**Hand-over after the visit to the paving equipment dealer**

The dealer sells and hires to road contractors, who pour kerbs, ditches and barriers beside the machine. He wants a self-propelled three-track concrete slipform paver with a screw feeder, 1300 mm class, and would take 100 a year. It is a mid-priced machine: price matters, but a stopped pour costs more.

**Work**
- Profiles up to 1300 mm high. Powered levelling of at least 800 mm.
- His customers keep their moulds: up to 2000 kg, hung from two pads 330 mm apart in the travel direction, each with four M24 studs at 230 x 190 mm. The mould needs 900 mm of sideways offset and 300 mm of lift of its own.
- Empty an 8 m³ mixer truck in 12 minutes. The feeder holds 600 kg, with 2.2 kN m at the screw. Lowered for kerbs, its loading lip stays below 1.3 m.
- Follow a stringline standing outside the mould hangers at any offset, and hold cross slope.
- Supply six hydraulic vibrators with half-inch couplers.

**Moving**
- 30 m/min between pours, and a 20 % grade fully laden.
- 10 kN m of steering torque. The rear track on the mould side must follow a 3.5 m radius.
- Low loader: 3.0 m wide under the hauliers' standing permit, 3.15 m high above its bed, 8 m long, 15 t.

**People and site**
- Grout, dust, rain and daily washing, from -15 to 40 °C. 24 V electrics.
- Ten hours on one fuel filling, and 300 l of wash water.
- One standing operator, with a sunshade frame for the contractor's own cloth.
- Platform to ISO 14122-3, feeder guards to EN 12001 and ISO 13857, and emergency stops on both sides.

**Our means**
We work as any maker of construction machinery does: cutting, forming, welding, machining and painting in house, with foundries, forges, moulders, heat treaters, electronics assemblers and hydraulics suppliers within reach.

The designer's answer:

## What the loads come to

I assume 13,000 kg unladen. With mould and concrete that is 15,600 kg, or 153 kN.

- **Grade:** 20 % takes 30 kN and rolling at 6 % takes 9 kN, so the tracks must pull 39 kN.
- **Steering:** a third of the weight on a 0.98 m contact length, at friction 0.6, gives 0.6 x 51 x 0.98 / 4 = 7.5 kN m. The brief's 10 kN m governs.
- **Worst leg:** I estimate 90 kN on the left rear leg with the mould fully out. If its pads slide at 0.6, they push sideways with 54 kN.

## Where the tracks, mould and feeder go

One leg stands in front and two at the rear, 3350 mm behind. The front and left legs share a line, and the mould hangs outside it. The engine stands inboard as counterweight. The feeder swivels between front leg and frame, with its hopper toward the truck.

| Choice | Taken | Alternative | Why it loses |
|---|---|---|---|
| Steering | Front track only, ±50° | All three tracks | 3.5 m needs atan(3350/3500) = 44°; two more steered legs buy nothing the brief asks for |
| Feeder in plan | Swings from 28° to 75° | Fixed at 62° | 4.42 m x cos 39° x sin 62° = 3.03 m wide before the hopper's width |
| | | Fixed at 28° | The chute's lip reaches only 380 mm outside the legs' line, level with the mould posts fully in and short of them at any offset |
| Keeping a leg from turning | Scissor links outside | Key in the leg | 10 kN m at 90 mm radius is 111 kN, rubbing at every height correction |
| Front arm | Closed box, 25 mm plate | Open channel | See below |

## An arm that is twisted by its own leg

With the front leg out, 30.6 kN of side force (0.6 x 51 kN) acts 2.16 m below the arm and twists it with 66 kN m. A closed 200 x 275 box sees T/2At = 30 MPa. A channel of the same plate would see over 500. The manifold needs a window, so a diaphragm closes the box at each end of it, and sills double the chords. I estimate 250 MPa there, and up to 13 % more with the column bolted 280 mm lower, still to be tested.

The main frame is 200 x 250 x 25 hollow section under a 25 mm deck.

## Legs that lift, guide and steer

A 180 x 24.5 tube slides in two bronze bushes in a 273 mm column. Fully out, 54 kN at 1.8 m bends it with 97 kN m; over 412 cm³ that is 236 MPa, within S355. Its top then still stands 40 mm above the upper bush.

A cylinder inside each leg lifts it. Spare bolt rows let the column be set up to 280 mm lower. On the front leg the links hang from a collar that turns on bronze bushes. Each track rocks ±10° on a 50 mm pin, up to solid blocks.

## Feeding uphill

The 340 mm screw has 250 mm pitch and turns at 80 r/min. Half full, it moves about 0.8 m³/min; the truck needs 0.67. The screw sags about 2.5 mm under its own weight (5wL⁴/384EI, 0.38 N/mm over 3.85 m) in a 10 mm gap. At the head, two M16 bolts carry the torque from stub to core: 2.2 kN m / (2 x 70 mm) = 16 kN per shear plane, or 100 MPa in the thread, before the thrust is added.

Two taper roller bearings at each end sit behind double seals that are purged with grease. The head takes the thrust and the tail floats.

The trough slides 610 mm in its cradle, which lowers the hopper by 384 mm at 39° when the machine stands high.

## A mould on a drawer

Two 150 x 150 x 16 beams slide on shimmed bronze strips. Fully out, mould and carrier (about 29 kN) hang 1.28 m beyond the guides: 37 kN m. The posts stand nearer the rear beam, which takes 64 % of it, or 68 MPa. Each of the two posts holds a lifting ram with a position sensor, so that the controller can keep them in step.

## Force at each axis

Pressure is 21 MPa unless relieved.

| Axis | Needs | Gets |
|---|---|---|
| Track | 13 kN each | 4 kN m / 0.25 m = 16 kN |
| Leg lift | 90 kN | 100 mm bore: 165 kN |
| Steering | 10 kN m | 70 kN at relief x 0.184 m = 12.9 kN m at lock, before friction |
| Mould lift | 10 kN each plus friction | 80/45 pulling: 72 kN |
| Mould shift | 119 kN on the strips x 0.15 = 18 kN | 60 kN at relief |
| Feeder swing | 20 kN m x 0.196 = 3.9 kN m on 20 % | 39 kN x 0.18 m = 7.0 kN m |
| Feeder tilt | About 18 kN x 1.1 m = 20 kN m, loaded and slid down | 106 kN x 0.68 m = 72 kN m; rated at 30 |
| Feeder slide | About 11 kN plus friction | 63/40 pulling: 39 kN |
| Screw | 2.2 kN m | 160 cm³ x 21 MPa / 2π x 5 x 0.82 = 2.2 kN m |

A 92 kW diesel drives two load-sensing pumps, 255 l/min together. Full travel takes about 126 l/min and the screw 64. Holding valves lock the working cylinders.

## Materials and processes at 100 a year

Castings would need patterns repaid over few machines, so the structure is cut and welded. The flights are the exception: 2,700 a year justify a pair of press dies.

| Pieces | Material | Process and what it asks |
|---|---|---|
| Frame members | S355 section | Sawn; mitred at the corner |
| Deck, arm, yokes, track frames | S355 plate | Laser-cut, welded; shims and liners take up tolerance |
| Leg and collar guides | S355 | Turned, then ground after welding, since seams close the bore |
| Inner legs, mould rams | S355 tube | Sawn, ground, chromed |
| Greased bushes, slide strips | Phosphor bronze | Turned or sawn |
| Pivot pins, screw stubs | 42CrMo4 | Turned |
| Trough, hopper | 450 HB wear steel, 6 mm | Laser-cut, bent; 180 mm inside radius under the screw, but 14 mm at the hopper's knees, to be tried on this steel and widened if it cracks |
| Flights | C45 | Pressed soft in half turns, welded, induction hardened |
| Sprockets | 450 HB wear steel | Laser-cut flat |
| Hood, tank walls | S235, 3 to 5 mm | Laser-cut, bent, welded |
| Chute, skirt | Natural rubber | Cut and bent round |

Engine, pumps, valves, cylinders, final drives, chains, bearings, the links' maintenance-free bushes, the ladder's gate and sensors are bought.

## Lines that follow moving parts

Track hoses hang in free loops, long enough for a leg bolted low, fully out and at full lock. The screw's hoses rise through the front arm. Sensor cables lie along the folding arms with a loop at each hinge.

Five stop stations work a safety relay. It cuts the valve supply, which also sets the track brakes, and the engine's run signal.

## Building and servicing it

Weld the frame, then fit mould carrier, legs with tracks, feeder, engine and hydraulics, oil tank, hood, platform, sensor arms and rear body. Shims fill the 5 mm gaps beside the rear body. Doors reach the engine, a screwed panel the fuses, and a bolted door empties the hopper's lowest point.

## Check against the brief

| Target | Result | Verdict |
|---|---|---|
| 1300 mm profile | Mould face rises to 1550 mm with the legs fully out, leaving 250 for the mould's top; columns bolted 280 mm lower give back travel for levelling | Met |
| Levelling 800; offset 900; mould lift 300 | 915; 1000; 360 mm | Met |
| Customers' moulds, 2000 kg | Studs and spacing as given; rear beam at 68 MPa with the mould centred under its pads | Met there; tipping to be tested |
| Truck in 12 min; 600 kg; 2.2 kN m | 0.8 m³/min half full; torque needs 82 % efficiency | To be tested; if torque falls short, the motor must grow to 200 cm³ |
| Loading lip 1.3 m | 1.15 m with the legs in and the feeder at 39° | Met |
| Stringline, cross slope | Sensors 2680 mm or more out, hangers at most 2409; slope sensor on deck | Met for reach; the line must be set higher when the legs are out, near 1.0 m, since the sensor jacks cover only 180 mm. Unless the dealer agrees to that, longer jacks must be drawn |
| Six vibrators | Six half-inch coupler pairs; one 80 l/min valve section gives 13 l/min each | Met for couplers; the flow that the vibrators need is to be asked |
| 30 m/min; 20 % | 11.5 links x 135 mm x 22.3 r/min = 34.6 m/min; 48 against 39 kN | Met; grip to be tested |
| Steering 10 kN m; 3.5 m radius | 9.8 to 10.8 kN m at lock, after friction; 3350/tan 50° = 2.8 m | Radius met on geometry, torque not yet shown. At lock, friction in the 240 mm collar takes 70 kN x 0.1 x 0.12 m = 0.8 kN m. With the leg fully out, its lower links stand at 50° and tilt the collar with 10 x tan 50° = 12 kN m, so the collar's flanges take 12 x 0.1 = 1.2 more. Port reliefs at 55 kN would leave only 8.3 kN m; at 70 kN they leave 70 x (0.184 - 0.012) - 1.2 = 10.8. At the 0.15 taken for the mould's strips, only 70 x (0.184 - 0.018) - 1.8 = 9.8 remain, so the lever at lock must grow. Friction, link pins, loaded 27 % higher than at 55 kN, and skidding to be tested |
| Low loader | 2.81 wide with the sensor stubs turned in, 3.00 high, about 6.9 m long | Met |
| 15 t | 13 t estimated | To be weighed |
| 24 V | Throughout | Met |
| Ten hours; 300 l water | 360 l in each tank; full power burns about 240 l | Met |
| Site and climate | Wipers, seals, greased joints | To be tested |
| Standing operator under a sunshade frame | Frame fitted, but 1.8 m of headroom, and 1.6 m under its rear edge | **Missed** |
| ISO 14122-3 | 485 mm between rails, where 500 is allowed and middle rails 50 mm lower would leave 535; two rails across the front of the left wing; a self-closing ladder gate, 1105 mm high, that opens inward only | Met for rails and gate. Desk, left rear leg and tanks close the other edges at 790 to 880 mm, and the leg at 590 when bolted low, where a rail has 1100. They fall short, so rails must be added above them unless the assessment accepts them as guards. With the legs out, the ladder's lowest tread stands 475 + 900 = 1375 mm up: it needs a drop-down section, not yet drawn |
| Feeder guards | Grate of 40 mm squares 280 mm above the screw, where ISO 13857 allows them from 200 but asks 850 for gaps of 70; at most 19 mm open round its edge, where 20 is allowed; 20 mm cover slots at 265 | Met at grate and covers; whether stiff concrete falls through the squares fast enough is to be tried, and the rest to be assessed |
| Stops on both sides | Two on the mould side, one on the right, one in front, one at the desk | Met with the legs in. Fully out, the right and front ones stand 1640 + 900 = 2540 mm up, beyond reach from the ground: **missed** until another is fitted low on the right side, say on the leg's yoke |
| Mid price | | Not costed; bought parts, steel and hours are to be priced before release |

My trade-offs:

- The sunshade's low headroom lets it drop 450 mm to the transport height. Its sliders and gas springs must be longer, so that an operator in a helmet can stand under the rear edge too; stroke and sway are to be worked out.
- With the legs fully out, the loading lip stands near 1.7 m even with the feeder slid down, so trucks need a ramp; whether contractors can provide one is still to be asked. Sliding down also draws the chute back by 0.47 m.
- At full offset the posts stand 0.33 m beyond the chute's lip, so the mould's own hopper must reach in. The dealer has yet to say whether his customers' moulds do; if not, the chute must be lengthened.
- Swung in to 45° or less, at lowest tilt and slid down, the rubber chute folds against the frame or the folded sensor arm.
- Swung in below 36°, the feeder must be tilted to 36° or lower before full right lock. Nothing enforces this yet: swing and tilt need position sensors, so that the controller can limit the steering.
- Before the left rear leg is bolted at its lowest, its lamp must be turned on its screw to face the mould side, or it meets the middle rail across the left wing's front by 10 mm.

I have still to put the taller sunshade, the low stop on the right, the ladder's drop-down section, the larger steering lever at lock and the feeder's position sensors into the model that follows. I won't release it without them.

design.py (build123d, millimetres) builds the pieces and their assembly, and ends with product, the parts list, where each made piece names the folder of its shop programs. Its other words: bodies: what moves as one, the first standing still; joins: how the copies of a body hold; joints: a tree, each at 0 in the pose drawn; stops: copies that meet at the end of a range; loops: pins that close a linkage; couples: gears, screws, belts and cables; rolls: how it runs on the floor; cables: drawn only; order: each copy with the way it comes from, and how far; show: about six seconds of the product at work; along: threaded on before the wire is fixed; carries: the load of its use; yearly: how many are made in a year; spec: the ratings, loads, sizes and flows of such a product; drives: what moves each axis; tools: tool points with their payload. Part 1 of 7:

FILE: design.py
"""Three-track concrete slipform paver with screw feeder, 1300 mm class."""

import math
from collections import defaultdict

from build123d import *

# x runs rearward from the front leg, the mould side is -y, the floor is z = 0.

X, Y, Z = Vector(1, 0, 0), Vector(0, 1, 0), Vector(0, 0, 1)
CUT = Mode.SUBTRACT
S355, S235, WEAR, CRMO, BRONZE = "structural steel S355", "mild steel S235", "wear steel 450 HB", "alloy steel 42CrMo4", "phosphor bronze"
WHITE, BLACK, SLATE, ZINC, SILVER = "#e9e9e2 paint", "#17181b paint", "#2c3038 paint", "zinc steel", "#c9c9c4 paint"
PASS = {3: 3.4, 4: 4.5, 5: 5.5, 6: 6.6, 8: 9, 10: 11, 12: 13.5, 16: 17.5, 20: 22, 24: 26}  # clearance holes, ISO 273
PITCH = {3: 0.5, 4: 0.7, 5: 0.8, 6: 1, 8: 1.25, 10: 1.5, 12: 1.75, 16: 2, 20: 2.5, 24: 3}
HEXAGON = {6: (10, 4, 5.2), 8: (13, 5.3, 6.8), 10: (16, 6.4, 8.4), 12: (18, 7.5, 10.8), 16: (24, 10, 14.8), 20: (30, 12.5, 18)}  # across flats, head, nut
WASHER, CLINCH_HOLE = {20: (37, 21, 3)}, 8.7  # ISO 7089: outside, bore, thickness; the hole for an M6 clinch nut
# Screws are of class 8.8, from M16 of class 10.9. Those without a lock nut carry a locking patch, DIN 267-28.
PIN_PLAY = 0.4  # a pin in the cut eyes that hold it; what turns on it has a greased or a maintenance-free bush
WELD_GAP = 0.2  # a tube or boss in the cut hole that it is welded into


# ---------------------------------------------------------------- sketches and features

def sin(a):
    return math.sin(math.radians(a))


def cos(a):
    return math.cos(math.radians(a))


def polar(r, a, x=0, y=0):
    return x + r * cos(a), y + r * sin(a)


def circle_of(n, d, start=0, x=0, y=0):
    """n points on a pitch circle of diameter d."""
    return [polar(d / 2, start + 360 * k / n, x, y) for k in range(n)]


def grid(xs, ys):
    return [(x, y) for x in xs for y in ys]


def both(a, middle=0):
    return middle - a, middle + a


def row(first, step, n):
    return [first + step * k for k in range(n)]


def shift(points, by):
    return [(x + by[0], y + by[1]) for x, y in points]


def rounded_path(points, radii, closed):
    """Lines through the points, with an arc of the given radius at each corner."""
    n, corners = len(points), []
    for k, (p, r) in enumerate(zip(points, radii)):
        if not r or not closed and k in (0, n - 1):
            corners.append((p, None, p))
            continue
        a, b = (points[k - 1] - p).normalized(), (points[(k + 1) % n] - p).normalized()
        half = a.get_angle(b) / 2
        reach = r * cos(half) / sin(half)
        corners.append((p + a * reach, p + (a + b).normalized() * (r / sin(half) - r), p + b * reach))
    edges = []
    for k, (start, middle, end) in enumerate(corners):
        if middle is not None:
            edges.append(Edge.make_three_point_arc(start, middle, end))
        if (closed or k < n - 1) and (corners[(k + 1) % n][0] - end).length > 1e-5:
            edges.append(Edge.make_line(end, corners[(k + 1) % n][0]))
    return Wire(edges)


def outline(*corners, r=0):
    """A face through corners (x, y) or (x, y, radius)."""
    if sum(a[0] * b[1] - a[1] * b[0] for a, b in zip(corners, corners[1:] + corners[:1])) < 0:
        corners = corners[::-1]
    return Face(rounded_path([Vector(c[0], c[1]) for c in corners], [c[2] if len(c) > 2 else r for c in corners], True))


def rect(x0, x1, y0, y1, r=0):
    return outline((x0, y0), (x1, y0), (x1, y1), (x0, y1), r=r)


def disc(d, x=0, y=0):
    return Face(Wire([Edge.make_circle(d / 2, Plane((x, y, 0)))]))


def hexagon(flats):
    return outline(*circle_of(6, flats / cos(30)))


def slot(a, b, w):
    """A slot or link, w wide, with round ends about a and b."""
    a, b = Vector(*a), Vector(*b)
    u = (b - a).normalized() * (w / 2)
    v = Z.cross(u)
    return outline(*[(p.X, p.Y) for p in (a - u - v, b + u - v, b + u + v, a - u + v)], r=w / 2)


def bent(t, r, *points):
    """The section of bent sheet: one face runs through the points, the thickness lies to their left; r is the inside radius."""
    line = [Vector(p[0], p[1]) for p in points]
    lefts = [Z.cross(b - a).normalized() for a, b in zip(line, line[1:])]
    near, far = [], []
    for k, p in enumerate(line):
        a, b = lefts[max(k - 1, 0)], lefts[min(k, len(lefts) - 1)]
        q, inside = p + (a + b) * (t / (1 + a.dot(b))), points[k][2] if len(points[k]) > 2 else r
        radii = (0, 0) if k in (0, len(line) - 1) else (inside + t, inside) if a.cross(b).Z > 0 else (inside, inside + t)
        near.append((p.X, p.Y, radii[0]))
        far.append((q.X, q.Y, radii[1]))
    return outline(*near, *far[::-1])


def pad(face, start, end, on=Plane.XY, mode=Mode.ADD):
    """Extrudes a sketch on a plane, from start to end along the plane's normal."""
    extrude(on.offset(start) * face, end - start, dir=on.z_dir, mode=mode)


def cut_out(faces, start=-1, end=60, on=Plane.XY):
    add([Solid.extrude(on.offset(start) * face, on.z_dir * (end - start)) for face in faces], mode=CUT)


def drill(d, points, start=-1, end=60, on=Plane.XY):
    cut_out([disc(d, *p) for p in points], start, end, on)


def studs(d, points, start, end, on=Plane.XY):
    add([Solid.extrude(on.offset(start) * disc(d, *p), on.z_dir * (end - start)) for p in points])


def block(x0, x1, y0, y1, z0, z1, r=0, mode=Mode.ADD):
    pad(rect(x0, x1, y0, y1, r), z0, z1, mode=mode)


def spin(*profile, on=Plane.XY, mode=Mode.ADD):
    """Revolves a half section of (diameter, height) or (diameter, height, radius) about the plane's normal."""
    half = Plane(on.origin, on.x_dir, -on.y_dir) * outline(*[(p[0] / 2, *p[1:]) for p in profile])
    revolve(half, Axis(on.origin, on.z_dir), mode=mode)


def ring(outside, inside, start, end, edge=0, on=Plane.XY):
    """A turned ring or bar (inside 0) with its edges broken."""
    e, i = 2 * edge, 2 * edge * bool(inside)
    points = [(inside + i, start), (outside - e, start), (outside, start + edge), (outside, end - edge), (outside - e, end), (inside + i, end), (inside, end - i / 2), (inside, start + i / 2)]
    spin(*dict.fromkeys(points), on=on)


def blind(size, points, face, depth, way=-1, on=Plane.XY):
    """Tapped holes that start at a face and run along way; the tap drill goes three pitches deeper."""
    core, deep = size - PITCH[size], depth + 3 * PITCH[size]
    for x, y in points:
        at = Plane(on.from_local_coords((x, y, face)), on.x_dir, on.z_dir * way)
        spin((0, 0), (size, 0), (size, depth), (core, depth), (core, deep), (0, deep + 0.3 * core), on=at, mode=CUT)


def grease_way(point, way, wall):
    """An M6 hole for a nipple, from a point on the outside through a wall; way points outward."""
    on = Plane(Vector(point), z_dir=way)
    drill(6, [(0, 0)], -wall if wall < 13 else -9, 1, on)
    drill(6 - PITCH[6], [(0, 0)], -wall, 1, on)


def box_tube(w, h, wall, end, r=None, start=0):
    """Hollow section about the z axis, w along x."""
    r = 1.5 * wall if r is None else r
    block(*both(w / 2), *both(h / 2), start, end, r)
    block(*both(w / 2 - wall), *both(h / 2 - wall), start, end, max(r - wall, 0), CUT)


def bent_tube(d, wall, r, *points):
    path = rounded_path([Vector(*p) for p in points], [r] * len(points), False)
    start = Plane(Vector(*points[0]), z_dir=Vector(*points[1]) - Vector(*points[0]))
    section = Face(disc(d).outer_wire(), [disc(d - 2 * wall).outer_wire()]) if wall else disc(d)
    sweep(start * section, path)


def lip(a, b, t, r, height, angle=90, flare=(0, 0)):
    """A flange on the edge a to b of a sheet that lies on z = 0 to t, left of that edge; it stands up, or down if height is negative. flare widens its free edge at a and at b."""
    a, b = Vector(*a), Vector(*b)
    along, way, long = (b - a).normalized(), math.copysign(1, height), (b - a).length
    corner, out, root = (r + t) * math.tan(math.radians(angle / 2)), along.cross(Z), a + Z * (t * (way < 0))
    pad(bent(t, r, (0, 0), (corner, 0), polar(abs(height), angle, corner)), 0, -way * long, Plane(root, out, -along * way))
    if any(flare):
        slope, flat = out * cos(angle) + Z * (way * sin(angle)), abs(height) - corner
        face = Plane(root + out * corner + slope * corner, along, along.cross(slope))
        pad(outline((0, 0), (long, 0), (long + flare[1], flat), (-flare[0], flat)), 0, -way * t, face)


ALONG_Y = Plane(Vector(), X, -Y)  # sketch in x and z; heights run along -y
ALONG_X = Plane(Vector(), Y, X)  # sketch in y and z; heights run along +x


# ---------------------------------------------------------------- lists of pieces, places, joins and steps

PIECES, MAKERS, PLACES, BODIES = {}, {}, defaultdict(list), defaultdict(list, {"left rock": []})  # the left track stands still, and its leg raises the frame
JOINS, JOINTS, STOPS, LOOPS, COUPLES, DRIVES, CABLES = [], [], [], [], [], [], []
SOCKETS = {}  # where hoses and leads end; z points out of the port


def normal(place, axis=Z):
    return (place * Pos(axis)).position - place.position


def title(maker):
    return maker.__name__.removeprefix("make_").replace("_", " ").capitalize()


def made(material, finish, **more):
    """Lists the piece that a function builds as made in the shop."""
    def enter(maker):
        PIECES[title(maker)] = {"folder": maker.__name__.removeprefix("make_"), "material": material, "finish": finish, **more}
        return maker
    return enter


def bought(what, kg, finish=BLACK, material="steel", **more):
    """Lists the piece that a function builds as bought."""
    def enter(maker):
        PIECES[title(maker)] = {"bought": what, "material": material, "finish": finish, "grams": round(1000 * kg), **more}
        return maker
    return enter


def tapped(size, points, start, end, on=Plane.XY):
    """The tapped holes of a bought unit."""
    return [{"male": False, "d": size, "pitch": PITCH[size], "from": xyz(on.from_local_coords((*p, start))), "to": xyz(on.from_local_coords((*p, end)))} for p in points]


def xyz(v):
    return [round(c, 5) for c in Vector(v)]


def at(point, z=Z, x=None):
    """The place of a piece whose origin lies at the point and whose z axis points along z."""
    z = Vector(z)
    return Plane(Vector(point), x if x is not None else Y if abs(z.normalized().X) > 0.9 else X - z.normalized() * z.normalized().X, z).location


def upright(y, x=0, z=0):
    """A plate drawn in x and z, whose thickness runs from y toward -y."""
    return at((x, y, z), -Y)


def crosswise(x, y=0, z=0):
    """A plate drawn in y and z, whose thickness runs from x toward +x."""
    return at((x, y, z), X)


def fastener(standard, size, length=None):
    name = {"ISO4017": "Bolt", "ISO4762": "Cap screw", "ISO7045": "Pan screw", "ISO4032": "Nut", "ISO7040": "Lock nut", "ISO7089": "Washer", "CLINCH": "Clinch nut"}[standard] + f" M{size}" + (f"x{length}" if length else "")
    PIECES[name] = {"bought": f"{standard} {name.split()[-1]}"}
    MAKERS[name] = lambda: make_fastener(standard, size, length)
    return name


def make_fastener(standard, size, length):
    with BuildPart() as p:
        if standard in ("ISO4017", "ISO4032", "ISO7040"):
            flats, head, nut = HEXAGON[size]
            pad(hexagon(flats), 0, head if length else nut)
            if standard == "ISO7040":
                spin((0, nut), (0.94 * flats, nut), (0.8 * flats, nut + 0.3 * size), (0, nut + 0.3 * size))
        elif standard == "ISO7089":
            ring(*WASHER[size][:2], 0, WASHER[size][2])
        elif standard == "CLINCH":
            spin((0, -0.9), (CLINCH_HOLE, -0.9), (CLINCH_HOLE, 0), (11, 0), (11, 4), (0, 4))
        elif standard == "ISO4762":
            ring({6: 10, 8: 13, 10: 16}.get(size, 1.5 * size), 0, 0, size)
        else:
            ring(5.6, 0, 0, 2.4, 0.5)
        if length:
            ring(size, 0, -length, 0)
        else:
            drill(size, [(0, 0)])
    return p.part


class Group:
    """What is put together on one bench, in its own coordinates, step by step."""

    def __init__(self, name, place=Location(), body="frame"):
        self.name, self.place, self.body, self.steps = name, place, body, []

    def point(self, *p):
        return xyz((self.place * Pos(*p)).position)

    def way(self, v):
        return xyz((self.place * Pos(Vector(v))).position - self.place.position)

    def put(self, piece, places, way=Z, travel=400, body=None, along_with=False, **joins):
        """One step: a copy at each place. joins: weld=, press=, glue= ... name the copies that each is joined to."""
        name, copies = piece if isinstance(piece, str) else title(piece), []
        for place in places if isinstance(places, list) else [places]:
            PLACES[name].append(self.place * place)
            copies.append(f"{name}-{len(PLACES[name])}")
        BODIES[body or self.body] += copies
        if along_with:
            self.steps[-1]["put"] += copies
        else:
            self.steps.append({"put": list(copies), "from": self.way(Vector(way).normalized()), "travel": travel})
        for kind, others in joins.items():
            JOINS.extend([copy, other, kind] for copy in copies for other in (others if isinstance(others, list) else [others]))
        return copies if isinstance(places, list) else copies[0]

    def screws(self, size, length, face, points, standard="ISO4017", body=None, travel=None):
        """Screws whose heads bear on the plane of the place face, at these points of it."""
        return self.put(fastener(standard, size, length), [face * Pos(*p) for p in points], normal(face), travel or (length or size) + 15, body)

    def nuts(self, size, face, points, body=None, travel=30, standard="ISO7040"):
        return self.screws(size, None, face, points, standard, body, travel)

    def nuts_behind(self, size, face, points, grip, body=None):
        """Lock nuts for screws that pass through grip from the place face."""
        return self.nuts(size, face * at((0, 0, -grip), -Z), [(x, -y) for x, y in points], body)

    def washers(self, size, face, points, body=None):
        return self.screws(size, None, face, points, "ISO7089", body)

    def path(self, *moves, step=-1):
        """Gives a step a way in of several straight moves, listed from its place outward."""
        self.steps[step] = {"put": self.steps[step]["put"], "path": [self.way(move) for move in moves]}

    def take(self, group, way=Z, travel=1500):
        self.steps += [{"group": group.name, "steps": group.steps}, {"put": ["@" + group.name], "from": self.way(Vector(way).normalized()), "travel": travel}]

    def joint(self, name, kind, on, point, axis, limits=None, moves=None, **more):
        JOINTS.append({"name": name, "type": kind, "on": on, "moves": moves or name, "at": self.point(*point), "axis": self.way(axis), **({"range": list(limits)} if limits else {}), **more})

    def loop(self, first, second, point, axis):
        LOOPS.append({"between": [first, second], "at": self.point(*point), "axis": self.way(axis)})


def copies(name, shape=None):
    shape = shape or MAKERS[name]()
    return [place * shape for place in PLACES[name]]


# ---------------------------------------------------------------- pins and pin-ended cylinders

KEEPER_T, KEEPER_SCREW, KEEPER_DEPTH = 6, 10, 18
END_PLAY = 0.5


def pin_shape(d, grip):
    """A pin of bright bar, tapped at both ends for its keepers."""
    half = (grip + END_PLAY) / 2
    ring(d, 0, -half, half, 1)
    for way in (-1, 1):
        blind(KEEPER_SCREW, [(0, 0)], -way * half, KEEPER_DEPTH, way)


def keeper_shape(d):
    pad(disc(d), 0, KEEPER_T)
    drill(PASS[KEEPER_SCREW], [(0, 0)])


@made(S235, ZINC)
def make_keeper():
    with BuildPart() as p:
        keeper_shape(52)
    return p.part


@made(S235, ZINC)
def make_large_keeper():
    with BuildPart() as p:
        keeper_shape(64)
    return p.part


def keep(group, point, way, body=None, keeper=make_keeper):
    """A keeper and its screw on the pin's end at that point."""
    group.put(keeper, at(point, way), way, 30, body)
    group.screws(KEEPER_SCREW, 20, at(Vector(point) + way * KEEPER_T, way), [(0, 0)], body=body)


def pin(group, piece, middle, way, grip, body=None, keeper=make_keeper):
    """A pin, put in from the side that way points to, and a keeper on each end."""
    copy = group.put(piece, at(middle, way), way, grip + 20, body)
    for end in (way, -way):
        keep(group, Vector(middle) + end * ((grip + END_PLAY) / 2), end, body, keeper)
    return copy


NIPPLE_THREAD = [{"male": True, "d": 6, "pitch": 1, "from": [0, 0, -5.5], "to": [0, 0, 0]}]


def nipple_shape(neck):
    pad(hexagon(7), 0, neck)
    spin((0, -5.5), (6, -5.5), *[(d, neck + z) for d, z in ((6, 0), (4.9, 1.4), (4.9, 2.8), (6.5, 3.8), (6.5, 4.9), (3.2, 7.5), (0, 7.5))])


@bought("straight cone grease nipple, thread M6", 0.003, ZINC, threads=NIPPLE_THREAD)
def make_grease_nipple():
    with BuildPart() as p:
        nipple_shape(3)
    return p.part


@bought("long cone grease nipple, thread M6", 0.012, ZINC, threads=NIPPLE_THREAD)
def make_long_nipple():
    with BuildPart() as p:
        nipple_shape(32)
    return p.part


def grease(group, point, way, body=None, nipple=make_grease_nipple):
    group.put(nipple, at(point, way), way, 40, body)


class Ram:
    """A welded double-acting cylinder along z. Its rear pin lies along y at z = 0; with pin = 0 both ends are flat and tapped."""

    def __init__(self, bore, rod, stroke, closed, pin=0, eye=45, extra="holding valves"):
        self.bore, self.rod, self.stroke, self.closed, self.pin, self.eye = bore, rod, stroke, closed, pin, eye
        self.tube, self.piston, self.neck = round(1.19 * bore), round(0.8 * bore), pin + 12 if pin else 0
        self.floor = self.neck + 40
        self.mouth = self.floor + self.piston + stroke + bore
        self.holes = circle_of(4, bore - 20, 45)
        self.name = f"hydraulic cylinder {bore}/{rod} x {stroke}, 210 bar, with {extra}, " + (f"maintenance-free bushes for {pin} pins" if pin else "flanged ends, both ports in its base")
        self.barrel_kg = 6.17e-6 * ((self.tube ** 2 - bore ** 2) * self.mouth + bore ** 2 * (40 + bore))
        self.rod_kg = 6.17e-6 * (rod ** 2 * closed + bore ** 2 * self.piston)
        self.ports = [(0, self.floor - 10), (0, self.mouth - bore + 10)]

    def tube_shape(self):
        gland = self.mouth - self.bore
        spin((0, self.neck), (self.tube - 6, self.neck), (self.tube, self.neck + 3), (self.tube, self.mouth - 3), (self.tube - 6, self.mouth), (self.rod + 0.1, self.mouth), (self.rod + 0.1, gland), (self.bore, gland), (self.bore, self.floor), (0, self.floor))

    def barrel_shape(self, eye=None):
        self.tube_shape()
        if self.pin:
            pad(outline((-self.pin, self.neck), (-self.pin, -self.pin, self.pin), (self.pin, -self.pin, self.pin), (self.pin, self.neck)), *both((eye or self.eye) / 2), ALONG_Y)
            drill(self.pin + PIN_PLAY, [(0, 0)], *both(self.eye), ALONG_Y)
            studs(26, self.ports, self.bore / 2 + 2, self.tube / 2 + 10, ALONG_X)
        else:
            drill(12, self.holes, 0, 28)

    def rod_shape(self):
        """Drawn with its own pin or foot at z = 0; the piston lies toward -z."""
        back, foot = self.floor - self.closed, self.neck or 25
        spin((0, back), (self.bore - 0.1, back), (self.bore - 0.1, back + self.piston), (self.rod, back + self.piston), (self.rod, -foot), (0, -foot))
        if self.pin:
            pad(outline((-self.pin, -foot), (-self.pin, self.pin, self.pin), (self.pin, self.pin, self.pin), (self.pin, -foot)), *both(self.eye / 2), ALONG_Y)
            drill(self.pin + PIN_PLAY, [(0, 0)], *both(self.eye), ALONG_Y)
        else:
            ring(self.bore + 10, 0, -foot, 0, 1)
            drill(12, self.holes, -22, 0)

    def barrel(self, ports=()):
        return bought(self.name, self.barrel_kg, **({} if self.pin else {"threads": [*tapped(12, self.holes, 0, 28), *ports]}))

    def plunger(self):
        return bought(self.name, self.rod_kg, "chrome", **({} if self.pin else {"threads": tapped(12, self.holes, 0, -22)}))


# ---------------------------------------------------------------- tracks

LINK_PITCH, LINKS, TEETH, TRACK_W = 135, 26, 23, 300  # the sprocket has two teeth to a link
LINK_ANGLE = 720 / TEETH
PIN_R = LINK_PITCH / 2 / sin(LINK_ANGLE / 2)
WHEEL_X = (LINKS - TEETH / 2) * LINK_PITCH / 4  # idler in front of the leg, sprocket behind it
RAIL_H, RAIL_IN, RAIL_OUT, BUSH_D = 30, 22, 50, 34
SHOE_Z, SHOE_T, SHOE_L, PAD_T, PAD_L = 28, 10, 124, 27, 120
AXLE_Z = PIN_R + SHOE_Z + SHOE_T + PAD_T
IDLER_R = PIN_R * cos(LINK_ANGLE / 2) - RAIL_H
SPROCKET_T, SPROCKET_TIP, TOOTH_FLANK = 25, 262, 35
HUB_PILOT, SPINDLE_PILOT, SPINDLE_FACE, MOTOR_PLATE_T = 230, 210, -62, 25
HUB_HOLES, SPINDLE_HOLES = circle_of(12, 266, 15), circle_of(12, 250, 15)
BEAM_FRONT, BEAM_REAR, BEAM_LOW, BEAM_TOP, BEAM_Y, BEAM_T, BEAM_FLOOR = -555, 200, 215, 462, 130, 16, 20
BEAM_END_T, IDLER_GAP, IDLER_GAP_X = 20, 58, -220  # the idler has 50 of recoil
ROLLER_XS, ROLLER_R, ROLLER_HOLES = row(-225, 125, 4), 50, grid(both(36), both(92))  # the first stands clear of the recoiling idler
ROLLER_Z = AXLE_Z - PIN_R + RAIL_H + ROLLER_R
SLIDE_H, GUIDE_BAR, GUIDE_BAR_L, FORK_BACK = 40, 20, 255, 260
LINER_T, FORK_PLAY = 3, 0.5  # the frame stays as welded; liners of 1 to 5 are chosen to suit it, and tacked in beside and under the fork
FORK_GAP, IDLER_SIGHT = LINER_T + FORK_PLAY, ((5 - WHEEL_X, AXLE_Z), (50 - WHEEL_X, AXLE_Z), 32)
MOTOR_PLATE_R, MOTOR_ROOTS, MOTOR_RIB, MOTOR_RIB_Y = 160, (-80, 128), (25, 110), -80  # two ribs carry on the floor and the roof of the frame
ROCK_Z, ROCK_PIN, ROCK_BUSH, ROCK_BOSS, ROCK_BUSH_L, ROCK_ANGLE = 410, 50, 58, 76, 60, 10
YOKE_X, YOKE_IN, YOKE_T, YOKE_LOW, YOKE_TOP, YOKE_R = 145, 195, 25, 350, 780, 20
ROCK_WASHER_T, PIN_SHIM_T = 4, 3  # both are chosen at fitting, 2 thinner to 2 thicker, to suit yoke and track as welded
BOSS_END = YOKE_IN - END_PLAY - ROCK_WASHER_T
ROCK_STOP, ROCK_STOP_X, ROCK_STOP_Z, TRACK_STOP_L, YOKE_STOP_L = (60, 70), 115, 42, 58, 40  # the blocks behind the cheeks, and where they meet, from the pin
GUARD_TOP, TRACK_HOSE_Z = 318, 280  # the guard stays 11 clear of the rocking yoke
FINAL_DRIVE = "track drive: two-speed piston motor 45 cm3 with parking brake and speed pickup in a planetary gearbox 42:1"
IDLER = "track idler 420 with sliding fork"
TRACK_GROUP = "track chain, 26 links of 135 pitch, with 300 shoes of polyurethane moulded on steel, each on four M12 bolts"
GREASE_WINDOW, WINDOW_SCREWS, WINDOW_T = (-285, -185, 350, 435), grid(both(64, -235), [392]), 3  # for the tensioner's valve


def chain_pin(k):
    """Where pin k lies, in x and z about the middle of the track; pin 0 is the rearmost."""
    k, quarter = (k + LINKS / 4) % LINKS - LINKS / 4, 90 / LINK_ANGLE
    if k > LINKS / 4:
        return -chain_pin(k - LINKS / 2)
    if abs(k) <= quarter:
        return Vector(*polar(PIN_R, k * LINK_ANGLE, WHEEL_X))
    return Vector(WHEEL_X - (abs(k) - quarter) * LINK_PITCH, math.copysign(PIN_R, k))


def link_plane(k):
    """The middle of link k: x along the chain, z outward."""
    a, b = (Vector(p.X, 0, p.Y) for p in (chain_pin(k + 1), chain_pin(k)))
    return Plane((a + b) / 2, b - a, (b - a).cross(Y))


@bought(TRACK_GROUP, 175)
def make_track_chain():
    half = LINK_PITCH / 2
    with BuildPart() as link:
        for y in (RAIL_IN, -RAIL_OUT):
            pad(outline((-half + 12, -RAIL_H), (half - 12, -RAIL_H), (half + 8, -12), (half + 8, 10), (half - 22, SHOE_Z), (22 - half, SHOE_Z), (-half - 8, 10), (-half - 8, -12)), y, y + RAIL_OUT - RAIL_IN, ALONG_Y)
        cut_out([rect(x - 13, x + 13, -12, 16) for x in both(20)], *both(RAIL_OUT), ALONG_Y)
        studs(19, grid(both(20), both((RAIL_IN + RAIL_OUT) / 2)), 2, 16)  # shoe nuts
        studs(BUSH_D, [(half, 0)], *both(RAIL_OUT + 2), ALONG_Y)
        block(*both(SHOE_L / 2), *both(TRACK_W / 2), SHOE_Z, SHOE_Z + SHOE_T)
    with BuildPart() as p:
        add([link_plane(k).location * link.part for k in range(LINKS)])
    return p.part


@bought(TRACK_GROUP, 1.05, "#c9c832 plastic", "TPU")
def make_track_pad():
    with BuildPart() as p:
        with BuildSketch():
            RectangleRounded(PAD_L, TRACK_W - 2, 14)
        extrude(amount=PAD_T, taper=14)
        fillet(p.edges().group_by(Axis.Z)[-1], 5)
    return p.part


@made(WEAR, BLACK)
def make_sprocket():
    seat, step, corners = BUSH_D / 2, 360 / TEETH, []
    root = PIN_R - seat / sin(TOOTH_FLANK)
    half = TOOTH_FLANK - math.degrees(math.asin(root * sin(TOOTH_FLANK) / SPROCKET_TIP))
    for a in row(0, step, TEETH):
        corners += [(*polar(SPROCKET_TIP, a - half), 4), (*polar(root, a), seat), (*polar(SPROCKET_TIP, a + half), 4)]
    with BuildPart() as p:
        pad(outline(*corners), *both(SPROCKET_T / 2))
        drill(HUB_PILOT + 0.4, [(0, 0)], -20)
        drill(PASS[16], HUB_HOLES, -20)
    return p.part


@bought(FINAL_DRIVE, 44, threads=tapped(16, SPINDLE_HOLES, SPINDLE_FACE, -36))
def make_track_motor():
    with BuildPart() as p:
        spin((0, -165), (170, -165), (180, -160), (180, -97), (SPINDLE_PILOT, -92), (SPINDLE_PILOT, SPINDLE_FACE), (290, SPINDLE_FACE), (290, -36), (170, -36), (170, 60), (0, 60))
        block(-70, 70, -50, 50, -200, -165, 8)  # counterbalance valve
        drill(16, SPINDLE_HOLES, SPINDLE_FACE, -36)
    return p.part


@bought(FINAL_DRIVE, 38, threads=tapped(16, HUB_HOLES, -SPROCKET_T / 2, -35))
def make_track_hub():
    with BuildPart() as p:
        spin((170.1, -35), (298, -35), (298, -SPROCKET_T / 2), (HUB_PILOT, -SPROCKET_T / 2), (HUB_PILOT, 160), (HUB_PILOT - 16, 168), (0, 168), (0, 60.5), (170.1, 60.5))
        drill(16, HUB_HOLES, -35, 0)
        studs(22, circle_of(2, 150, 90), 168, 172)  # oil plugs
    return p.part


@bought(IDLER, 42)
def make_idler_wheel():
    tread, guide = 2 * IDLER_R, 2 * IDLER_R + 34
    half = [(50.1, 55), (110, 55), (120, 16), (tread - 60, 16), (tread - 44, RAIL_OUT), (tread, RAIL_OUT), (tread, RAIL_IN - 3), (guide, RAIL_IN - 7)]
    with BuildPart() as p:
        spin(*half, *[(d, -z) for d, z in half[::-1]])
    return p.part


@bought(IDLER, 19)
def make_idler_fork():
    wide = BEAM_Y - BEAM_T - FORK_GAP
    with BuildPart() as p:
        ring(50, 0, *both(60))
        for side in (-1, 1):
            block(-60, 60, *both(SLIDE_H), *sorted((side * 55.5, side * wide)))
            block(60, FORK_BACK, *both(30), *sorted((side * 62, side * 88)))
        block(FORK_BACK - 22, FORK_BACK, *both(45), *both(88))
    return p.part


@bought("track tensioner: recoil spring 40 kN on a grease ram, with fill and bleed valve", 24)
def make_tensioner():
    long = BEAM_REAR + WHEEL_X - FORK_BACK
    coils = [q for z in row(50, 32, 10) for q in ((70, z), (108, z, 9), (108, z + 24, 9), (70, z + 24))]
    with BuildPart() as p:
        spin((0, 0), (60, 0), (60, 30), (112, 30), (112, 46), (70, 46), *coils, (70, 366), (112, 366), (112, 382), (64, 382), (64, long), (39.6, long), (39.6, long + 16), (0, long + 16))
        pad(Pos(0, 15) * hexagon(19), 25, 78, ALONG_X)  # the valve
        studs(7, [(0, 15)], 78, 90, ALONG_X)
    return p.part


@bought("sealed track roller 100, single flange, with end collars", 11.5)
def make_track_roller():
    top, tread = BEAM_LOW - ROLLER_Z, 2 * ROLLER_R
    half = [(0, 70), (70, 70), (70, 63), (tread + 20, 63), (tread + 20, 55), (tread, 53), (tread, RAIL_IN - 4), (tread - 14, RAIL_IN - 8)]
    with BuildPart() as p:
        spin(*half, *[(d, -z) for d, z in half[::-1]], on=ALONG_Y)
        for y in (-116, 68):
            pad(outline((-21, -24, 20), (21, -24, 20), (21, top - 20), (50, top - 20), (50, top), (-50, top), (-50, top - 20), (-21, top - 20)), y, y + 48, ALONG_Y)
        drill(PASS[12], ROLLER_HOLES, 0, top)
    return p.part


@made(S355, BLACK)
def make_track_floor():
    with BuildPart() as p:
        pad(rect(BEAM_FRONT + 30, BEAM_REAR, *both(BEAM_Y + 8)), 0, BEAM_FLOOR)
        cut_out([rect(BEAM_FRONT, IDLER_GAP_X, *both(IDLER_GAP), 8)])
        drill(12, [(x + a, b) for x in ROLLER_XS for a, b in ROLLER_HOLES])
    return p.part


def track_side_shape():
    low = BEAM_LOW + BEAM_FLOOR
    pad(outline((BEAM_FRONT, low + 30), (BEAM_FRONT + 30, low), (BEAM_REAR, low), (BEAM_REAR, BEAM_TOP), (BEAM_FRONT, BEAM_TOP, 6)), 0, BEAM_T)
    drill(ROCK_BOSS + WELD_GAP, [(0, ROCK_Z)])
    cut_out([slot(*IDLER_SIGHT)])


@made(S355, BLACK)
def make_track_side():
    with BuildPart() as p:
        track_side_shape()
    return p.part


@made(S355, BLACK)
def make_track_inner_side():
    with BuildPart() as p:
        track_side_shape()
        cut_out([rect(*GREASE_WINDOW, 12)])
        drill(8, WINDOW_SCREWS)
    return p.part


@made(S235, BLACK)
def make_tensioner_cover():
    x0, x1, low, high = GREASE_WINDOW
    with BuildPart() as p:
        pad(rect(x0 - 28, x1 + 28, low - 10, high + 10, 10), 0, WINDOW_T)
        drill(PASS[8], WINDOW_SCREWS)
    return p.part


@made(S355, BLACK)
def make_track_roof():
    with BuildPart() as p:
        pad(rect(BEAM_FRONT, BEAM_REAR, *both(BEAM_Y - BEAM_T)), 0, BEAM_T)
        cut_out([rect(BEAM_FRONT - 20, IDLER_GAP_X, *both(IDLER_GAP), 8)])
    return p.part


@made(S355, BLACK)
def make_track_end():
    with BuildPart() as p:
        pad(rect(*both(BEAM_Y + 12), BEAM_LOW - 10, BEAM_TOP + 12, 10), 0, BEAM_END_T)
        drill(40, [(0, AXLE_Z)])
    return p.part


MOTOR_ROOT_X = BEAM_REAR + BEAM_END_T - WHEEL_X


def motor_edge(root):
    """An edge of the motor plate, from the height root on the frame's end to the round about the axle: its slope and its length."""
    far = math.hypot(MOTOR_ROOT_X, root)
    return math.degrees(math.copysign(math.asin(MOTOR_PLATE_R / far), root) - math.atan2(root, -MOTOR_ROOT_X)), math.sqrt(far ** 2 - MOTOR_PLATE_R ** 2)


def motor_edge_z(root, x):
    return root + (x - MOTOR_ROOT_X) * math.tan(math.radians(motor_edge(root)[0]))


@made(S355, BLACK)
def make_motor_plate():
    r, (low, high) = MOTOR_PLATE_R, MOTOR_ROOTS
    with BuildPart() as p:
        pad(outline((MOTOR_ROOT_X, low), (r, motor_edge_z(low, r), r), (r, motor_edge_z(high, r), r), (MOTOR_ROOT_X, high)), 0, MOTOR_PLATE_T)
        drill(SPINDLE_PILOT + 0.4, [(0, 0)])
        drill(PASS[16], SPINDLE_HOLES)
    return p.part


def motor_rib_shape(root):
    """A flat bar that lies with its face x = 0 on an edge of the motor plate."""
    (slope, long), (t, wide) = motor_edge(root), MOTOR_RIB
    block(0, t, *both(wide / 2), -20, long + 30)
    mitre(0, abs(slope), -1)


@made(S355, BLACK)
def make_upper_motor_rib():
    with BuildPart() as p:
        motor_rib_shape(MOTOR_ROOTS[1])
    return p.part


@made(S355, BLACK)
def make_lower_motor_rib():
    with BuildPart() as p:
        motor_rib_shape(MOTOR_ROOTS[0])
    return p.part


@made(S355, BLACK)
def make_motor_web():
    """Carries on the inner side plate, and closes ribs and motor plate to a box."""
    end, (low, high) = -85, MOTOR_ROOTS
    with BuildPart() as p:
        pad(outline((MOTOR_ROOT_X, low), (end, motor_edge_z(low, end)), (end, motor_edge_z(high, end)), (MOTOR_ROOT_X, high)), 0, BEAM_T)
        drill(290, [(0, 0)])
    return p.part


@made(S355, BLACK)
def make_idler_guide():
    with BuildPart() as p:
        block(*both(GUIDE_BAR / 2), *both(GUIDE_BAR / 2), 0, GUIDE_BAR_L)
    return p.part


@made(S355, BLACK)
def make_side_liner():
    with BuildPart() as p:
        pad(rect(BEAM_FRONT, BEAM_FRONT + GUIDE_BAR_L, *both(SLIDE_H - 1, AXLE_Z), 5), *both(LINER_T / 2))
        cut_out([slot(*IDLER_SIGHT)], -LINER_T)
    return p.part


@made(S355, BLACK)
def make_bottom_liner():
    with BuildPart() as p:
        pad(rect(BEAM_FRONT, BEAM_FRONT + GUIDE_BAR_L, *both(GUIDE_BAR / 2)), 0, LINER_T)
    return p.part


def boss_shape(long):
    """Holds a pivot bush in its outer end, with a nipple over the bush's hole."""
    ring(ROCK_BOSS, ROCK_BUSH, 0, long, 1)
    grease_way((ROCK_BOSS / 2, 0, long - ROCK_BUSH_L / 2), X, 12)


@made(S355, BLACK)
def make_rock_boss():
    with BuildPart() as p:
        boss_shape(BOSS_END - BEAM_Y + BEAM_T)
    return p.part


def rock_stop_shape(long):
    block(*both(ROCK_STOP[0] / 2), *both(ROCK_STOP[1] / 2), 0, long)


@made(S355, BLACK)
def make_track_stop():
    """Welded all round. On a ramp the leg's load stands under a wheel: the two on that side then take 180 kN each, at 90 MPa."""
    with BuildPart() as p:
        rock_stop_shape(TRACK_STOP_L)
    return p.part


@made(S355, WHITE)
def make_yoke_stop():
    """It leans by the rocking angle, so that the track's stop meets it flat."""
    with BuildPart() as p:
        rock_stop_shape(YOKE_STOP_L)
    return p.part


@made(BRONZE, "bronze")
def make_rock_washer():
    with BuildPart() as p:
        ring(ROCK_BOSS, ROCK_PIN + 1, 0, ROCK_WASHER_T)
    return p.part


@made(BRONZE, "bronze")
def make_pivot_bush():
    with BuildPart() as p:
        ring(ROCK_BUSH + 0.09, ROCK_PIN + PIN_PLAY, 0, ROCK_BUSH_L, 0.8)
        drill(4.5, [(0, ROCK_BUSH_L / 2)], 0, ROCK_BUSH, ALONG_X)
    return p.part


def fit_pivot_bush(g, boss, mouth, out, side):
    """mouth: the middle of the boss's outer end; side: where its nipple points."""
    g.put(make_pivot_bush, at(mouth, -out, side), out, 100, press=boss)
    grease(g, Vector(mouth) - out * (ROCK_BUSH_L / 2) + side * (ROCK_BOSS / 2), side)


@made(S355, WHITE)
def make_hose_guard():
    """Shields the motor hoses."""
    with BuildPart() as p:
        pad(bent(8, 16, (112, -85), (112, 0), (0, 0)), -330, BEAM_REAR - 10)
    return p.part


def build_track(tag, place, hand):
    """hand: the side (-1 or 1 in y) on which the gearbox hub shows."""
    body, sprocket, idler = f"{tag} rock", f"{tag} drive", f"{tag} idler"
    g = Group(f"{tag} track", place, body)
    floor = g.put(make_track_floor, Pos(0, 0, BEAM_LOW))
    sides, stops, guides, greased = [], [], {}, Vector(cos(30), 0, -sin(30))  # the nipples point out under the stops
    for s in (-1, 1):
        panel = Group(f"{tag} track side {s + 3 >> 1}", place, body)
        side = panel.put(make_track_side if s == hand else make_track_inner_side, upright(s * (BEAM_Y - BEAM_T / 2) + BEAM_T / 2))
        guides[s] = panel.put(make_idler_guide, [at((BEAM_FRONT, s * (BEAM_Y - BEAM_T - GUIDE_BAR / 2), z), X) for z in both(SLIDE_H + (FORK_GAP + GUIDE_BAR) / 2, AXLE_Z - FORK_GAP / 2)], -s * Y, weld=side)
        sides.append((side, panel.put(make_rock_boss, at((0, s * (BEAM_Y - BEAM_T), ROCK_Z), s * Y, greased), s * Y, weld=side)))
        stops.append(panel.put(make_track_stop, [at((x, s * BEAM_Y, ROCK_Z + ROCK_STOP_Z - ROCK_STOP[1] / 2), s * Y) for x in both(ROCK_STOP_X)], s * Y, weld=side))
        g.take(panel, Z, 400)
        JOINS.append([side, floor, "weld"])
    plates = [side for side, _ in sides]
    roof = g.put(make_track_roof, Pos(0, 0, BEAM_TOP - BEAM_T), weld=plates)
    end = g.put(make_track_end, crosswise(BEAM_REAR), X, weld=[floor, roof, *plates])
    axle = at((WHEEL_X, 0, AXLE_Z), hand * Y)
    plate = g.put(make_motor_plate, upright(hand * (SPINDLE_FACE - MOTOR_PLATE_T / 2) + MOTOR_PLATE_T / 2, WHEEL_X, AXLE_Z), X, weld=end)
    ribs = []
    for rib, root, s in zip((make_lower_motor_rib, make_upper_motor_rib), MOTOR_ROOTS, (-1, 1)):
        slope = motor_edge(root)[0]
        ribs.append(g.put(rib, at((WHEEL_X + MOTOR_ROOT_X, hand * MOTOR_RIB_Y, AXLE_Z + root), (cos(slope), 0, sin(slope)), (-s * sin(slope), 0, s * cos(slope))), s * Z, weld=[end, plate]))
    g.put(make_motor_web, upright(-hand * (BEAM_Y - BEAM_T / 2) + BEAM_T / 2, WHEEL_X, AXLE_Z), -hand * Y, weld=[end, *ribs])
    g.put(make_hose_guard, at((0, -hand * BEAM_Y, GUARD_TOP), -hand * X, -hand * Y) * Pos(0, 0, 140 * (hand > 0)), -hand * Y, weld=plates[hand < 0])
    for s, (side, boss) in zip((-1, 1), sides):
        g.put(make_bottom_liner, Pos(0, s * (BEAM_Y - BEAM_T - GUIDE_BAR / 2), AXLE_Z - SLIDE_H - FORK_GAP), -X, 300, weld=guides[s][0])
        g.put(make_side_liner, upright(s * (BEAM_Y - BEAM_T - LINER_T / 2)), -X, 300, weld=side)
        fit_pivot_bush(g, boss, (0, s * BOSS_END, ROCK_Z), s * Y, greased)
    for x in ROLLER_XS:
        g.put(make_track_roller, Pos(x, 0, ROLLER_Z), -Z)
        g.screws(12, 40, at((x, 0, BEAM_LOW - 20), -Z), ROLLER_HOLES)
    g.put(make_tensioner, at((FORK_BACK - WHEEL_X, 0, AXLE_Z), X, Z - hand * Y), -X, 900)
    g.put(make_idler_fork, upright(0, -WHEEL_X, AXLE_Z), -X, 600)
    wheel = g.put(make_idler_wheel, upright(0, -WHEEL_X, AXLE_Z), body=idler, along_with=True)
    motor = g.put(make_track_motor, axle, hand * Y, 500)
    hub = g.put(make_track_hub, axle, body=sprocket, along_with=True)
    g.screws(16, 50, axle * at((0, 0, SPINDLE_FACE - MOTOR_PLATE_T), -Z), SPINDLE_HOLES, "ISO4762")
    teeth = g.put(make_sprocket, axle, hand * Y, body=sprocket)
    g.screws(16, 45, axle * Pos(0, 0, SPROCKET_T / 2), HUB_HOLES, "ISO4762", sprocket)
    chain = g.put(make_track_chain, Pos(0, 0, AXLE_Z))
    shoes = [Pos(0, 0, AXLE_Z) * link_plane(k).location * Pos(0, 0, SHOE_Z + SHOE_T) for k in range(LINKS)]
    g.steps[-1] = {"put": [chain, *g.put(make_track_pad, shoes, along_with=True)], "in_place": "wound"}  # laid round the wheels and closed by its master pin
    g.put(make_tensioner_cover, upright(WINDOW_T / 2 - hand * (BEAM_Y + WINDOW_T / 2)), -hand * Y, 100)
    g.screws(8, 16, at((0, -hand * (BEAM_Y + WINDOW_T), 0), -hand * Y, X), [(x, hand * z) for x, z in WINDOW_SCREWS])
    g.joint(sprocket, "hinge", body, (WHEEL_X, 0, AXLE_Z), -Y)
    g.joint(idler, "hinge", body, (-WHEEL_X, 0, AXLE_Z), -Y)
    COUPLES.append({"follows": idler, "drive": sprocket, "between": [wheel, teeth], "belt": chain})
    DRIVES.append({"joint": sprocket, "by": [motor, hub], "rated": 4000, "peak": 5300, "speed": 134, "brake": True})  # 45 cm3 x 210 bar x 42 x 0.85; three pull 48 kN
    return g, stops[0]


# ---------------------------------------------------------------- legs

WHEELBASE, LEFT_Y, RIGHT_Y = 3350, -850, 1050
LEGS = ("front", 0, LEFT_Y, -1, 0, -90), ("left", WHEELBASE, LEFT_Y, -1, 90, 0), ("right", WHEELBASE, RIGHT_Y, 1, -90, 0)  # place, side of the gearbox, angles of flange and valve
LEG_STROKE, LEG_OUT, LEG_ADJUST = 915, 15, 280  # hydraulic travel, and how much of it is out; the travel by bolts is a setting and no joint
COLUMN_D, COLUMN_WALL, COLUMN_LOW, COLUMN_TOP = 273, 12, 940, 2445
SLEEVE_D, SLEEVE_WALL, SLEEVE_TOP, LEG_RING_T, LEG_RING_D = 300, 10, 1700, 15, 322
MOUNT_W, MOUNT_T, MOUNT_Y, MOUNT_FIRST, MOUNT_BOLTS = 430, 25, 182, 1020, 5
MOUNT_FACE = SLEEVE_D / 2 + MOUNT_T
MOUNT_HOLES = grid(both(MOUNT_Y), row(MOUNT_FIRST, LEG_ADJUST / 3, MOUNT_BOLTS))
CAP_D, CAP_T, CAP_RING_T, CAP_HOLES, LAMP_HOLE = 356, 25, 20, circle_of(8, 322, 22.5), (-128, 0)
INNER_D, INNER_WALL, INNER_TOP, FOOT_D, FOOT_T, FOOT_HOLES = 180, 24.5, 2380, 270, 25, circle_of(8, 228, 22.5)
GUIDE_TOP, GUIDE_BORE, JOURNAL_D, JOURNAL_LOW, LEG_BUSH_L = 1440, 196, 240, 849.5, 100
GLAND_T, GLAND_HOLES = 20, circle_of(6, 218)
COLLAR_T, COLLAR_GAP, COLLAR_BORE, COLLAR_SPIGOT, COLLAR_X, COLLAR_FLANGE_T, COLLAR_BUSH_L = 15, 48, 250, 268, 152, 6, 34
COLLAR_H, COLLAR_HUB_D = COLLAR_GAP + 2 * COLLAR_T, 278
COLLAR_Z = JOURNAL_LOW + COLLAR_FLANGE_T + COLLAR_H / 2
GUIDE_D, LEG_NIPPLE_Z, YOKE_RIB = COLUMN_D - 2 * COLUMN_WALL - WELD_GAP, 1040, (20, 75)
LINK_PIN, LINK_SLEEVE, LINK_WALL, LINK_T, LINK_SIDE_T, BAR_T, BAR_W, CHEEK_T, TOP_SLEEVE_L = 40, 60, 9, 8, 10, 25, 60, 25, 200
LINK_BUSH, SLEEVE_BUSH_L, ROCK_COVER_T, LINK_EYE = 44, 40, 12, 76
LINK_TOP, LINK_KNEE, LINK_FOOT = Vector(-198, 0, COLLAR_Z), Vector(-730, 0, 735), Vector(45, 0, 700)
KNEE_Y = YOKE_IN + YOKE_T + 2  # inner faces of the two lower links
LINK_L, LINK_NARROW, LINK_WIDE, LINK_LAND = (LINK_KNEE - LINK_TOP).length, TOP_SLEEVE_L / 2 - 12, KNEE_Y - 10, 6  # half widths at the two pins
LINK_FLARE = math.degrees(math.atan2(LINK_WIDE - LINK_NARROW, LINK_L))
STEER_ARM, STEER_ARM_ANGLE, STEER_ANGLE, STEER_PIN, COLLAR_NIPPLE = 290, -86, 50, 35, -117
TRUNNION, TRUNNION_GAP, TRUNNION_POST = Vector(387, -153, COLLAR_Z), 112, 50  # the steering cylinder hangs on the column, and goes with it to each row of bolts
TRUNNION_SCREWS = circle_of(2, 200, 100, TRUNNION.X, TRUNNION.Y)
LOOP_AT, LOOP_D, LOOP_R, LOOP_BAR_T, HOSE_LOOP = (-175, 240), 8, 32, 8, [(0, -36, 0), (0, -36, 95), (0, 36, 95), (0, 36, 0)]
KEEPER_HOLES = [(x, -38) for x in both(52)]
VALVE_Z, VALVE_HOLES, COVER_HOLES, VALVE_H, VALVE_PAD_T = 2260, grid([0], both(55)), grid(both(36), [0]), 70, 12
LEG_PORTS = grid(both(25), [COLUMN_TOP - 35])  # where two pipes from the holding valve pass the column
LEG_RAM = Ram(100, 70, LEG_STROKE, COLUMN_TOP - YOKE_TOP - FOOT_T - LEG_OUT, extra="a return duct")
STEER_RAM = Ram(80, 45, 445, 784, STEER_PIN, extra="trunnion, position sensor, holding valves, port reliefs 140 and 205 bar")  # it bottoms at each lock, 14 degrees short of dead centre
TRUNNION_AT, STEER_RAM.ports = STEER_RAM.mouth - 45, grid([0], (STEER_RAM.floor - 10, STEER_RAM.floor + 50))


@made(S355, WHITE)
def make_column():
    with BuildPart() as p:
        ring(COLUMN_D, COLUMN_D - 2 * COLUMN_WALL, 0, COLUMN_TOP - COLUMN_LOW)
        drill(15, [(y, z - COLUMN_LOW) for y, z in LEG_PORTS], 0, COLUMN_D, ALONG_X)
        drill(15, [(0, LEG_NIPPLE_Z - COLUMN_LOW)], 0, COLUMN_D, ALONG_X)
    return p.part


@made(S355, WHITE)
def make_column_sleeve():
    with BuildPart() as p:
        ring(SLEEVE_D, SLEEVE_D - 2 * SLEEVE_WALL, 0, SLEEVE_TOP - COLUMN_LOW - LEG_RING_T)
        drill(15, [(0, LEG_NIPPLE_Z - COLUMN_LOW - LEG_RING_T)], 0, SLEEVE_D, ALONG_X)
    return p.part


@made(S355, WHITE)
def make_column_ring():
    r = LEG_RING_D / 2
    with BuildPart() as p:
        pad(outline((SLEEVE_D / 2, -r), (SLEEVE_D / 2, r), (-r, r, r), (-r, -r, r)), 0, LEG_RING_T)
        drill(COLUMN_D + WELD_GAP, [(0, 0)])
    return p.part


@made(S355, WHITE)
def make_column_flange():
    """Three spare rows of holes let the column be bolted lower."""
    with BuildPart() as p:
        pad(rect(*both(MOUNT_W / 2), 5, SLEEVE_TOP + LEG_RING_T - COLUMN_LOW, 15), 0, MOUNT_T)
        drill(PASS[20], grid(both(MOUNT_Y), row(MOUNT_FIRST - COLUMN_LOW, LEG_ADJUST / 3, MOUNT_BOLTS + 3)))
    return p.part

@made(S355, WHITE)
def make_cap_ring():
    with BuildPart() as p:
        pad(disc(CAP_D), 0, CAP_RING_T)
        drill(COLUMN_D + WELD_GAP, [(0, 0)])
        drill(12, CAP_HOLES)
    return p.part


@made(S355, WHITE)
def make_leg_cap():
    with BuildPart() as p:
        pad(disc(CAP_D), 0, CAP_T)
        drill(PASS[12], CAP_HOLES + LEG_RAM.holes)
        drill(10, [LAMP_HOLE])
    return p.part


@made(S355, WHITE)
def make_lifting_eye():
    with BuildPart() as p:
        pad(outline((-85, 0), (85, 0), (0, 190, 45)), 0, 20)
        drill(44, [(0, 75)])
    return p.part


@made(S355, WHITE)
def make_leg_guide():
    """Its seat is turned to suit the bore of its own column, and its bore is finished after welding."""
    fit, step, top = GUIDE_D, COLUMN_LOW - JOURNAL_LOW, GUIDE_TOP - JOURNAL_LOW
    with BuildPart() as p:
        spin((GUIDE_BORE + 2, 0), (JOURNAL_D - 2, 0), (JOURNAL_D, 1), (JOURNAL_D, step), (fit, step), (fit, top - 2), (fit - 4, top), (GUIDE_BORE + 2, top), (GUIDE_BORE, top - 1), (GUIDE_BORE, 1))
        blind(10, GLAND_HOLES, 0, 22, 1)
        grease_way((fit / 2, 0, LEG_NIPPLE_Z - JOURNAL_LOW), X, 30)  # fills the room between the two bushes
    return p.part


@made(BRONZE, "bronze")
def make_leg_bush():
    with BuildPart() as p:
        ring(GUIDE_BORE + 0.1, INNER_D + 0.35, 0, LEG_BUSH_L, 1)  # the press and the chrome take 0.15 of the play
    return p.part


@made(S355, WHITE)
def make_leg_gland():
    with BuildPart() as p:
        spin((INNER_D + 2, 0), (288, 0), (290, 1), (290, GLAND_T - 1), (288, GLAND_T), (INNER_D + 14, GLAND_T), (INNER_D + 14, GLAND_T - 10), (INNER_D + 2, GLAND_T - 10))
        drill(PASS[10], GLAND_HOLES)
    return p.part


def wiper_shape(rod, seat, deep):
    spin((rod - 1, 0), (seat, 0), (seat, deep), (rod + 5, deep), (rod - 1, 2))


@bought("rod wiper 180 x 194 x 10", 0.05, "black rubber", "rubber NBR")
def make_leg_wiper():
    with BuildPart() as p:
        wiper_shape(INNER_D, INNER_D + 14, 10)
    return p.part


@made(S355, "chrome")
def make_inner_leg():
    with BuildPart() as p:
        ring(INNER_D, INNER_D - 2 * INNER_WALL, 0, INNER_TOP - YOKE_TOP - FOOT_T)
    return p.part


@made(S355, WHITE)
def make_leg_foot():
    with BuildPart() as p:
        pad(disc(FOOT_D), 0, FOOT_T)
        drill(16, FOOT_HOLES)
        drill(PASS[12], LEG_RAM.holes)
    return p.part


@LEG_RAM.barrel()
def make_lift_barrel():
    with BuildPart() as p:
        LEG_RAM.barrel_shape()
    return p.part


@LEG_RAM.plunger()
def make_lift_rod():
    with BuildPart() as p:
        LEG_RAM.rod_shape()
    return p.part


@made(S355, WHITE)
def make_yoke_top():
    with BuildPart() as p:
        pad(rect(*both(YOKE_X), *both(YOKE_IN + YOKE_T)), 0, YOKE_T)
        drill(130, [(0, 0)])
        drill(PASS[16], FOOT_HOLES)
    return p.part


@made(S355, WHITE)
def make_yoke_side():
    low, top = YOKE_LOW - ROCK_Z, YOKE_TOP - YOKE_T - ROCK_Z
    with BuildPart() as p:
        pad(outline((-YOKE_X, low, YOKE_R), (YOKE_X, low, YOKE_R), (YOKE_X, top), (-YOKE_X, top)), 0, YOKE_T)
        drill(ROCK_PIN + PIN_PLAY, [(0, 0)])
        drill(LINK_PIN + PIN_PLAY, [(LINK_FOOT.X, LINK_FOOT.Z - ROCK_Z)])
        drill(10, KEEPER_HOLES)
    return p.part


@made(S355, WHITE)
def make_yoke_rib():
    with BuildPart() as p:
        pad(outline((-YOKE_IN, 0), (-YOKE_IN, -YOKE_RIB[1] - 12), (40 - YOKE_IN, -YOKE_RIB[1]), (YOKE_IN - 40, -YOKE_RIB[1]), (YOKE_IN, -YOKE_RIB[1] - 12), (YOKE_IN, 0)), 0, YOKE_RIB[0])
    return p.part


@made(CRMO, ZINC)
def make_rock_pin():
    """Screwed to both covers over a shim, it ties the cheeks: 54 kN of side force, at which the pads slide, bends each with 250 MPa."""
    half = YOKE_IN + YOKE_T - PIN_SHIM_T
    with BuildPart() as p:
        ring(ROCK_PIN, 0, -half, half, 2)
        for way in (-1, 1):
            blind(16, [(0, 0)], -way * half, 28, way)
    return p.part


@made(S235, ZINC)
def make_pin_shim():
    with BuildPart() as p:
        ring(ROCK_PIN - 2, PASS[16], 0, PIN_SHIM_T)
    return p.part


@made(S355, WHITE)
def make_pin_cover():
    with BuildPart() as p:
        pad(outline((-92, -54), (92, -54), (0, 66), r=14), 0, ROCK_COVER_T)
        drill(PASS[10], KEEPER_HOLES)
        drill(PASS[16], [(0, 0)])
    return p.part


@bought("maintenance-free bush 40 x 44 x 25, fibre-wound with PTFE lining and lip seals", 0.013, "black plastic", "PTFE")
def make_link_bush():
    with BuildPart() as p:
        ring(LINK_BUSH, LINK_PIN + 0.15, 0, BAR_T, 0.4)
    return p.part


@bought("maintenance-free bush 40 x 44 x 40, fibre-wound with PTFE lining and lip seals", 0.021, "black plastic", "PTFE")
def make_sleeve_bush():
    with BuildPart() as p:
        ring(LINK_BUSH, LINK_PIN + 0.15, 0, SLEEVE_BUSH_L, 0.4)
    return p.part


@made(S355, WHITE)
def make_lower_link():
    """At the steering's relief pressure and with the leg out it takes 67 kN; it would buckle at 270."""
    ends = [(0, 0), ((LINK_KNEE - LINK_FOOT).length, 0)]
    with BuildPart() as p:
        pad(slot(*ends, BAR_W), 0, BAR_T)
        studs(LINK_EYE, ends, 0, BAR_T)
        drill(LINK_BUSH, ends)
    return p.part


@made(S355, WHITE)
def make_link_plate():
    """Top or bottom of the upper link, a closed box: with the leg out, 10 kN m of steering twist it with 14."""
    edge = lambda x: LINK_NARROW + x * math.tan(math.radians(LINK_FLARE))
    with BuildPart() as p:
        pad(outline(*[(x, s * edge(x)) for x, s in ((-8, -1), (LINK_L + 8, -1), (LINK_L + 8, 1), (-8, 1))], r=4), *both(LINK_T / 2))
    return p.part


@made(S355, WHITE)
def make_link_side():
    """Its notched ends lie on the two sleeves."""
    half, notch = LINK_L / 2 / cos(LINK_FLARE), 36
    reach = LINK_SLEEVE / 2 / cos(LINK_FLARE) + LINK_SIDE_T / 2 * math.tan(math.radians(LINK_FLARE))
    with BuildPart() as p:
        pad(rect(*both(half - reach + 12), *both(LINK_SLEEVE / 2)), *both(LINK_SIDE_T / 2))
        drill(2 * notch, grid(both(half - reach + notch), [0]), -20)
    return p.part


def sleeve_shape(half):
    """A tube whose ends are bored for two bushes."""
    bore = LINK_SLEEVE - 2 * LINK_WALL
    end = [(LINK_SLEEVE, half - 0.5), (LINK_SLEEVE - 1, half), (LINK_BUSH + 1, half), (LINK_BUSH, half - 0.5), (LINK_BUSH, half - SLEEVE_BUSH_L), (bore, half - SLEEVE_BUSH_L - 1)]
    spin(*end, *[(d, -z) for d, z in end[::-1]])


@made(S355, WHITE)
def make_top_sleeve():
    with BuildPart() as p:
        sleeve_shape(TOP_SLEEVE_L / 2)
    return p.part


@made(S355, WHITE)
def make_knee_sleeve():
    with BuildPart() as p:
        sleeve_shape(KNEE_Y - END_PLAY)
    return p.part


@made(CRMO, ZINC)
def make_collar_pin():
    """With the leg out it is bent with 300 MPa at the rated steering torque, and with 600 at the port reliefs."""
    with BuildPart() as p:
        pin_shape(LINK_PIN, TOP_SLEEVE_L + 2 * (END_PLAY + CHEEK_T))
    return p.part
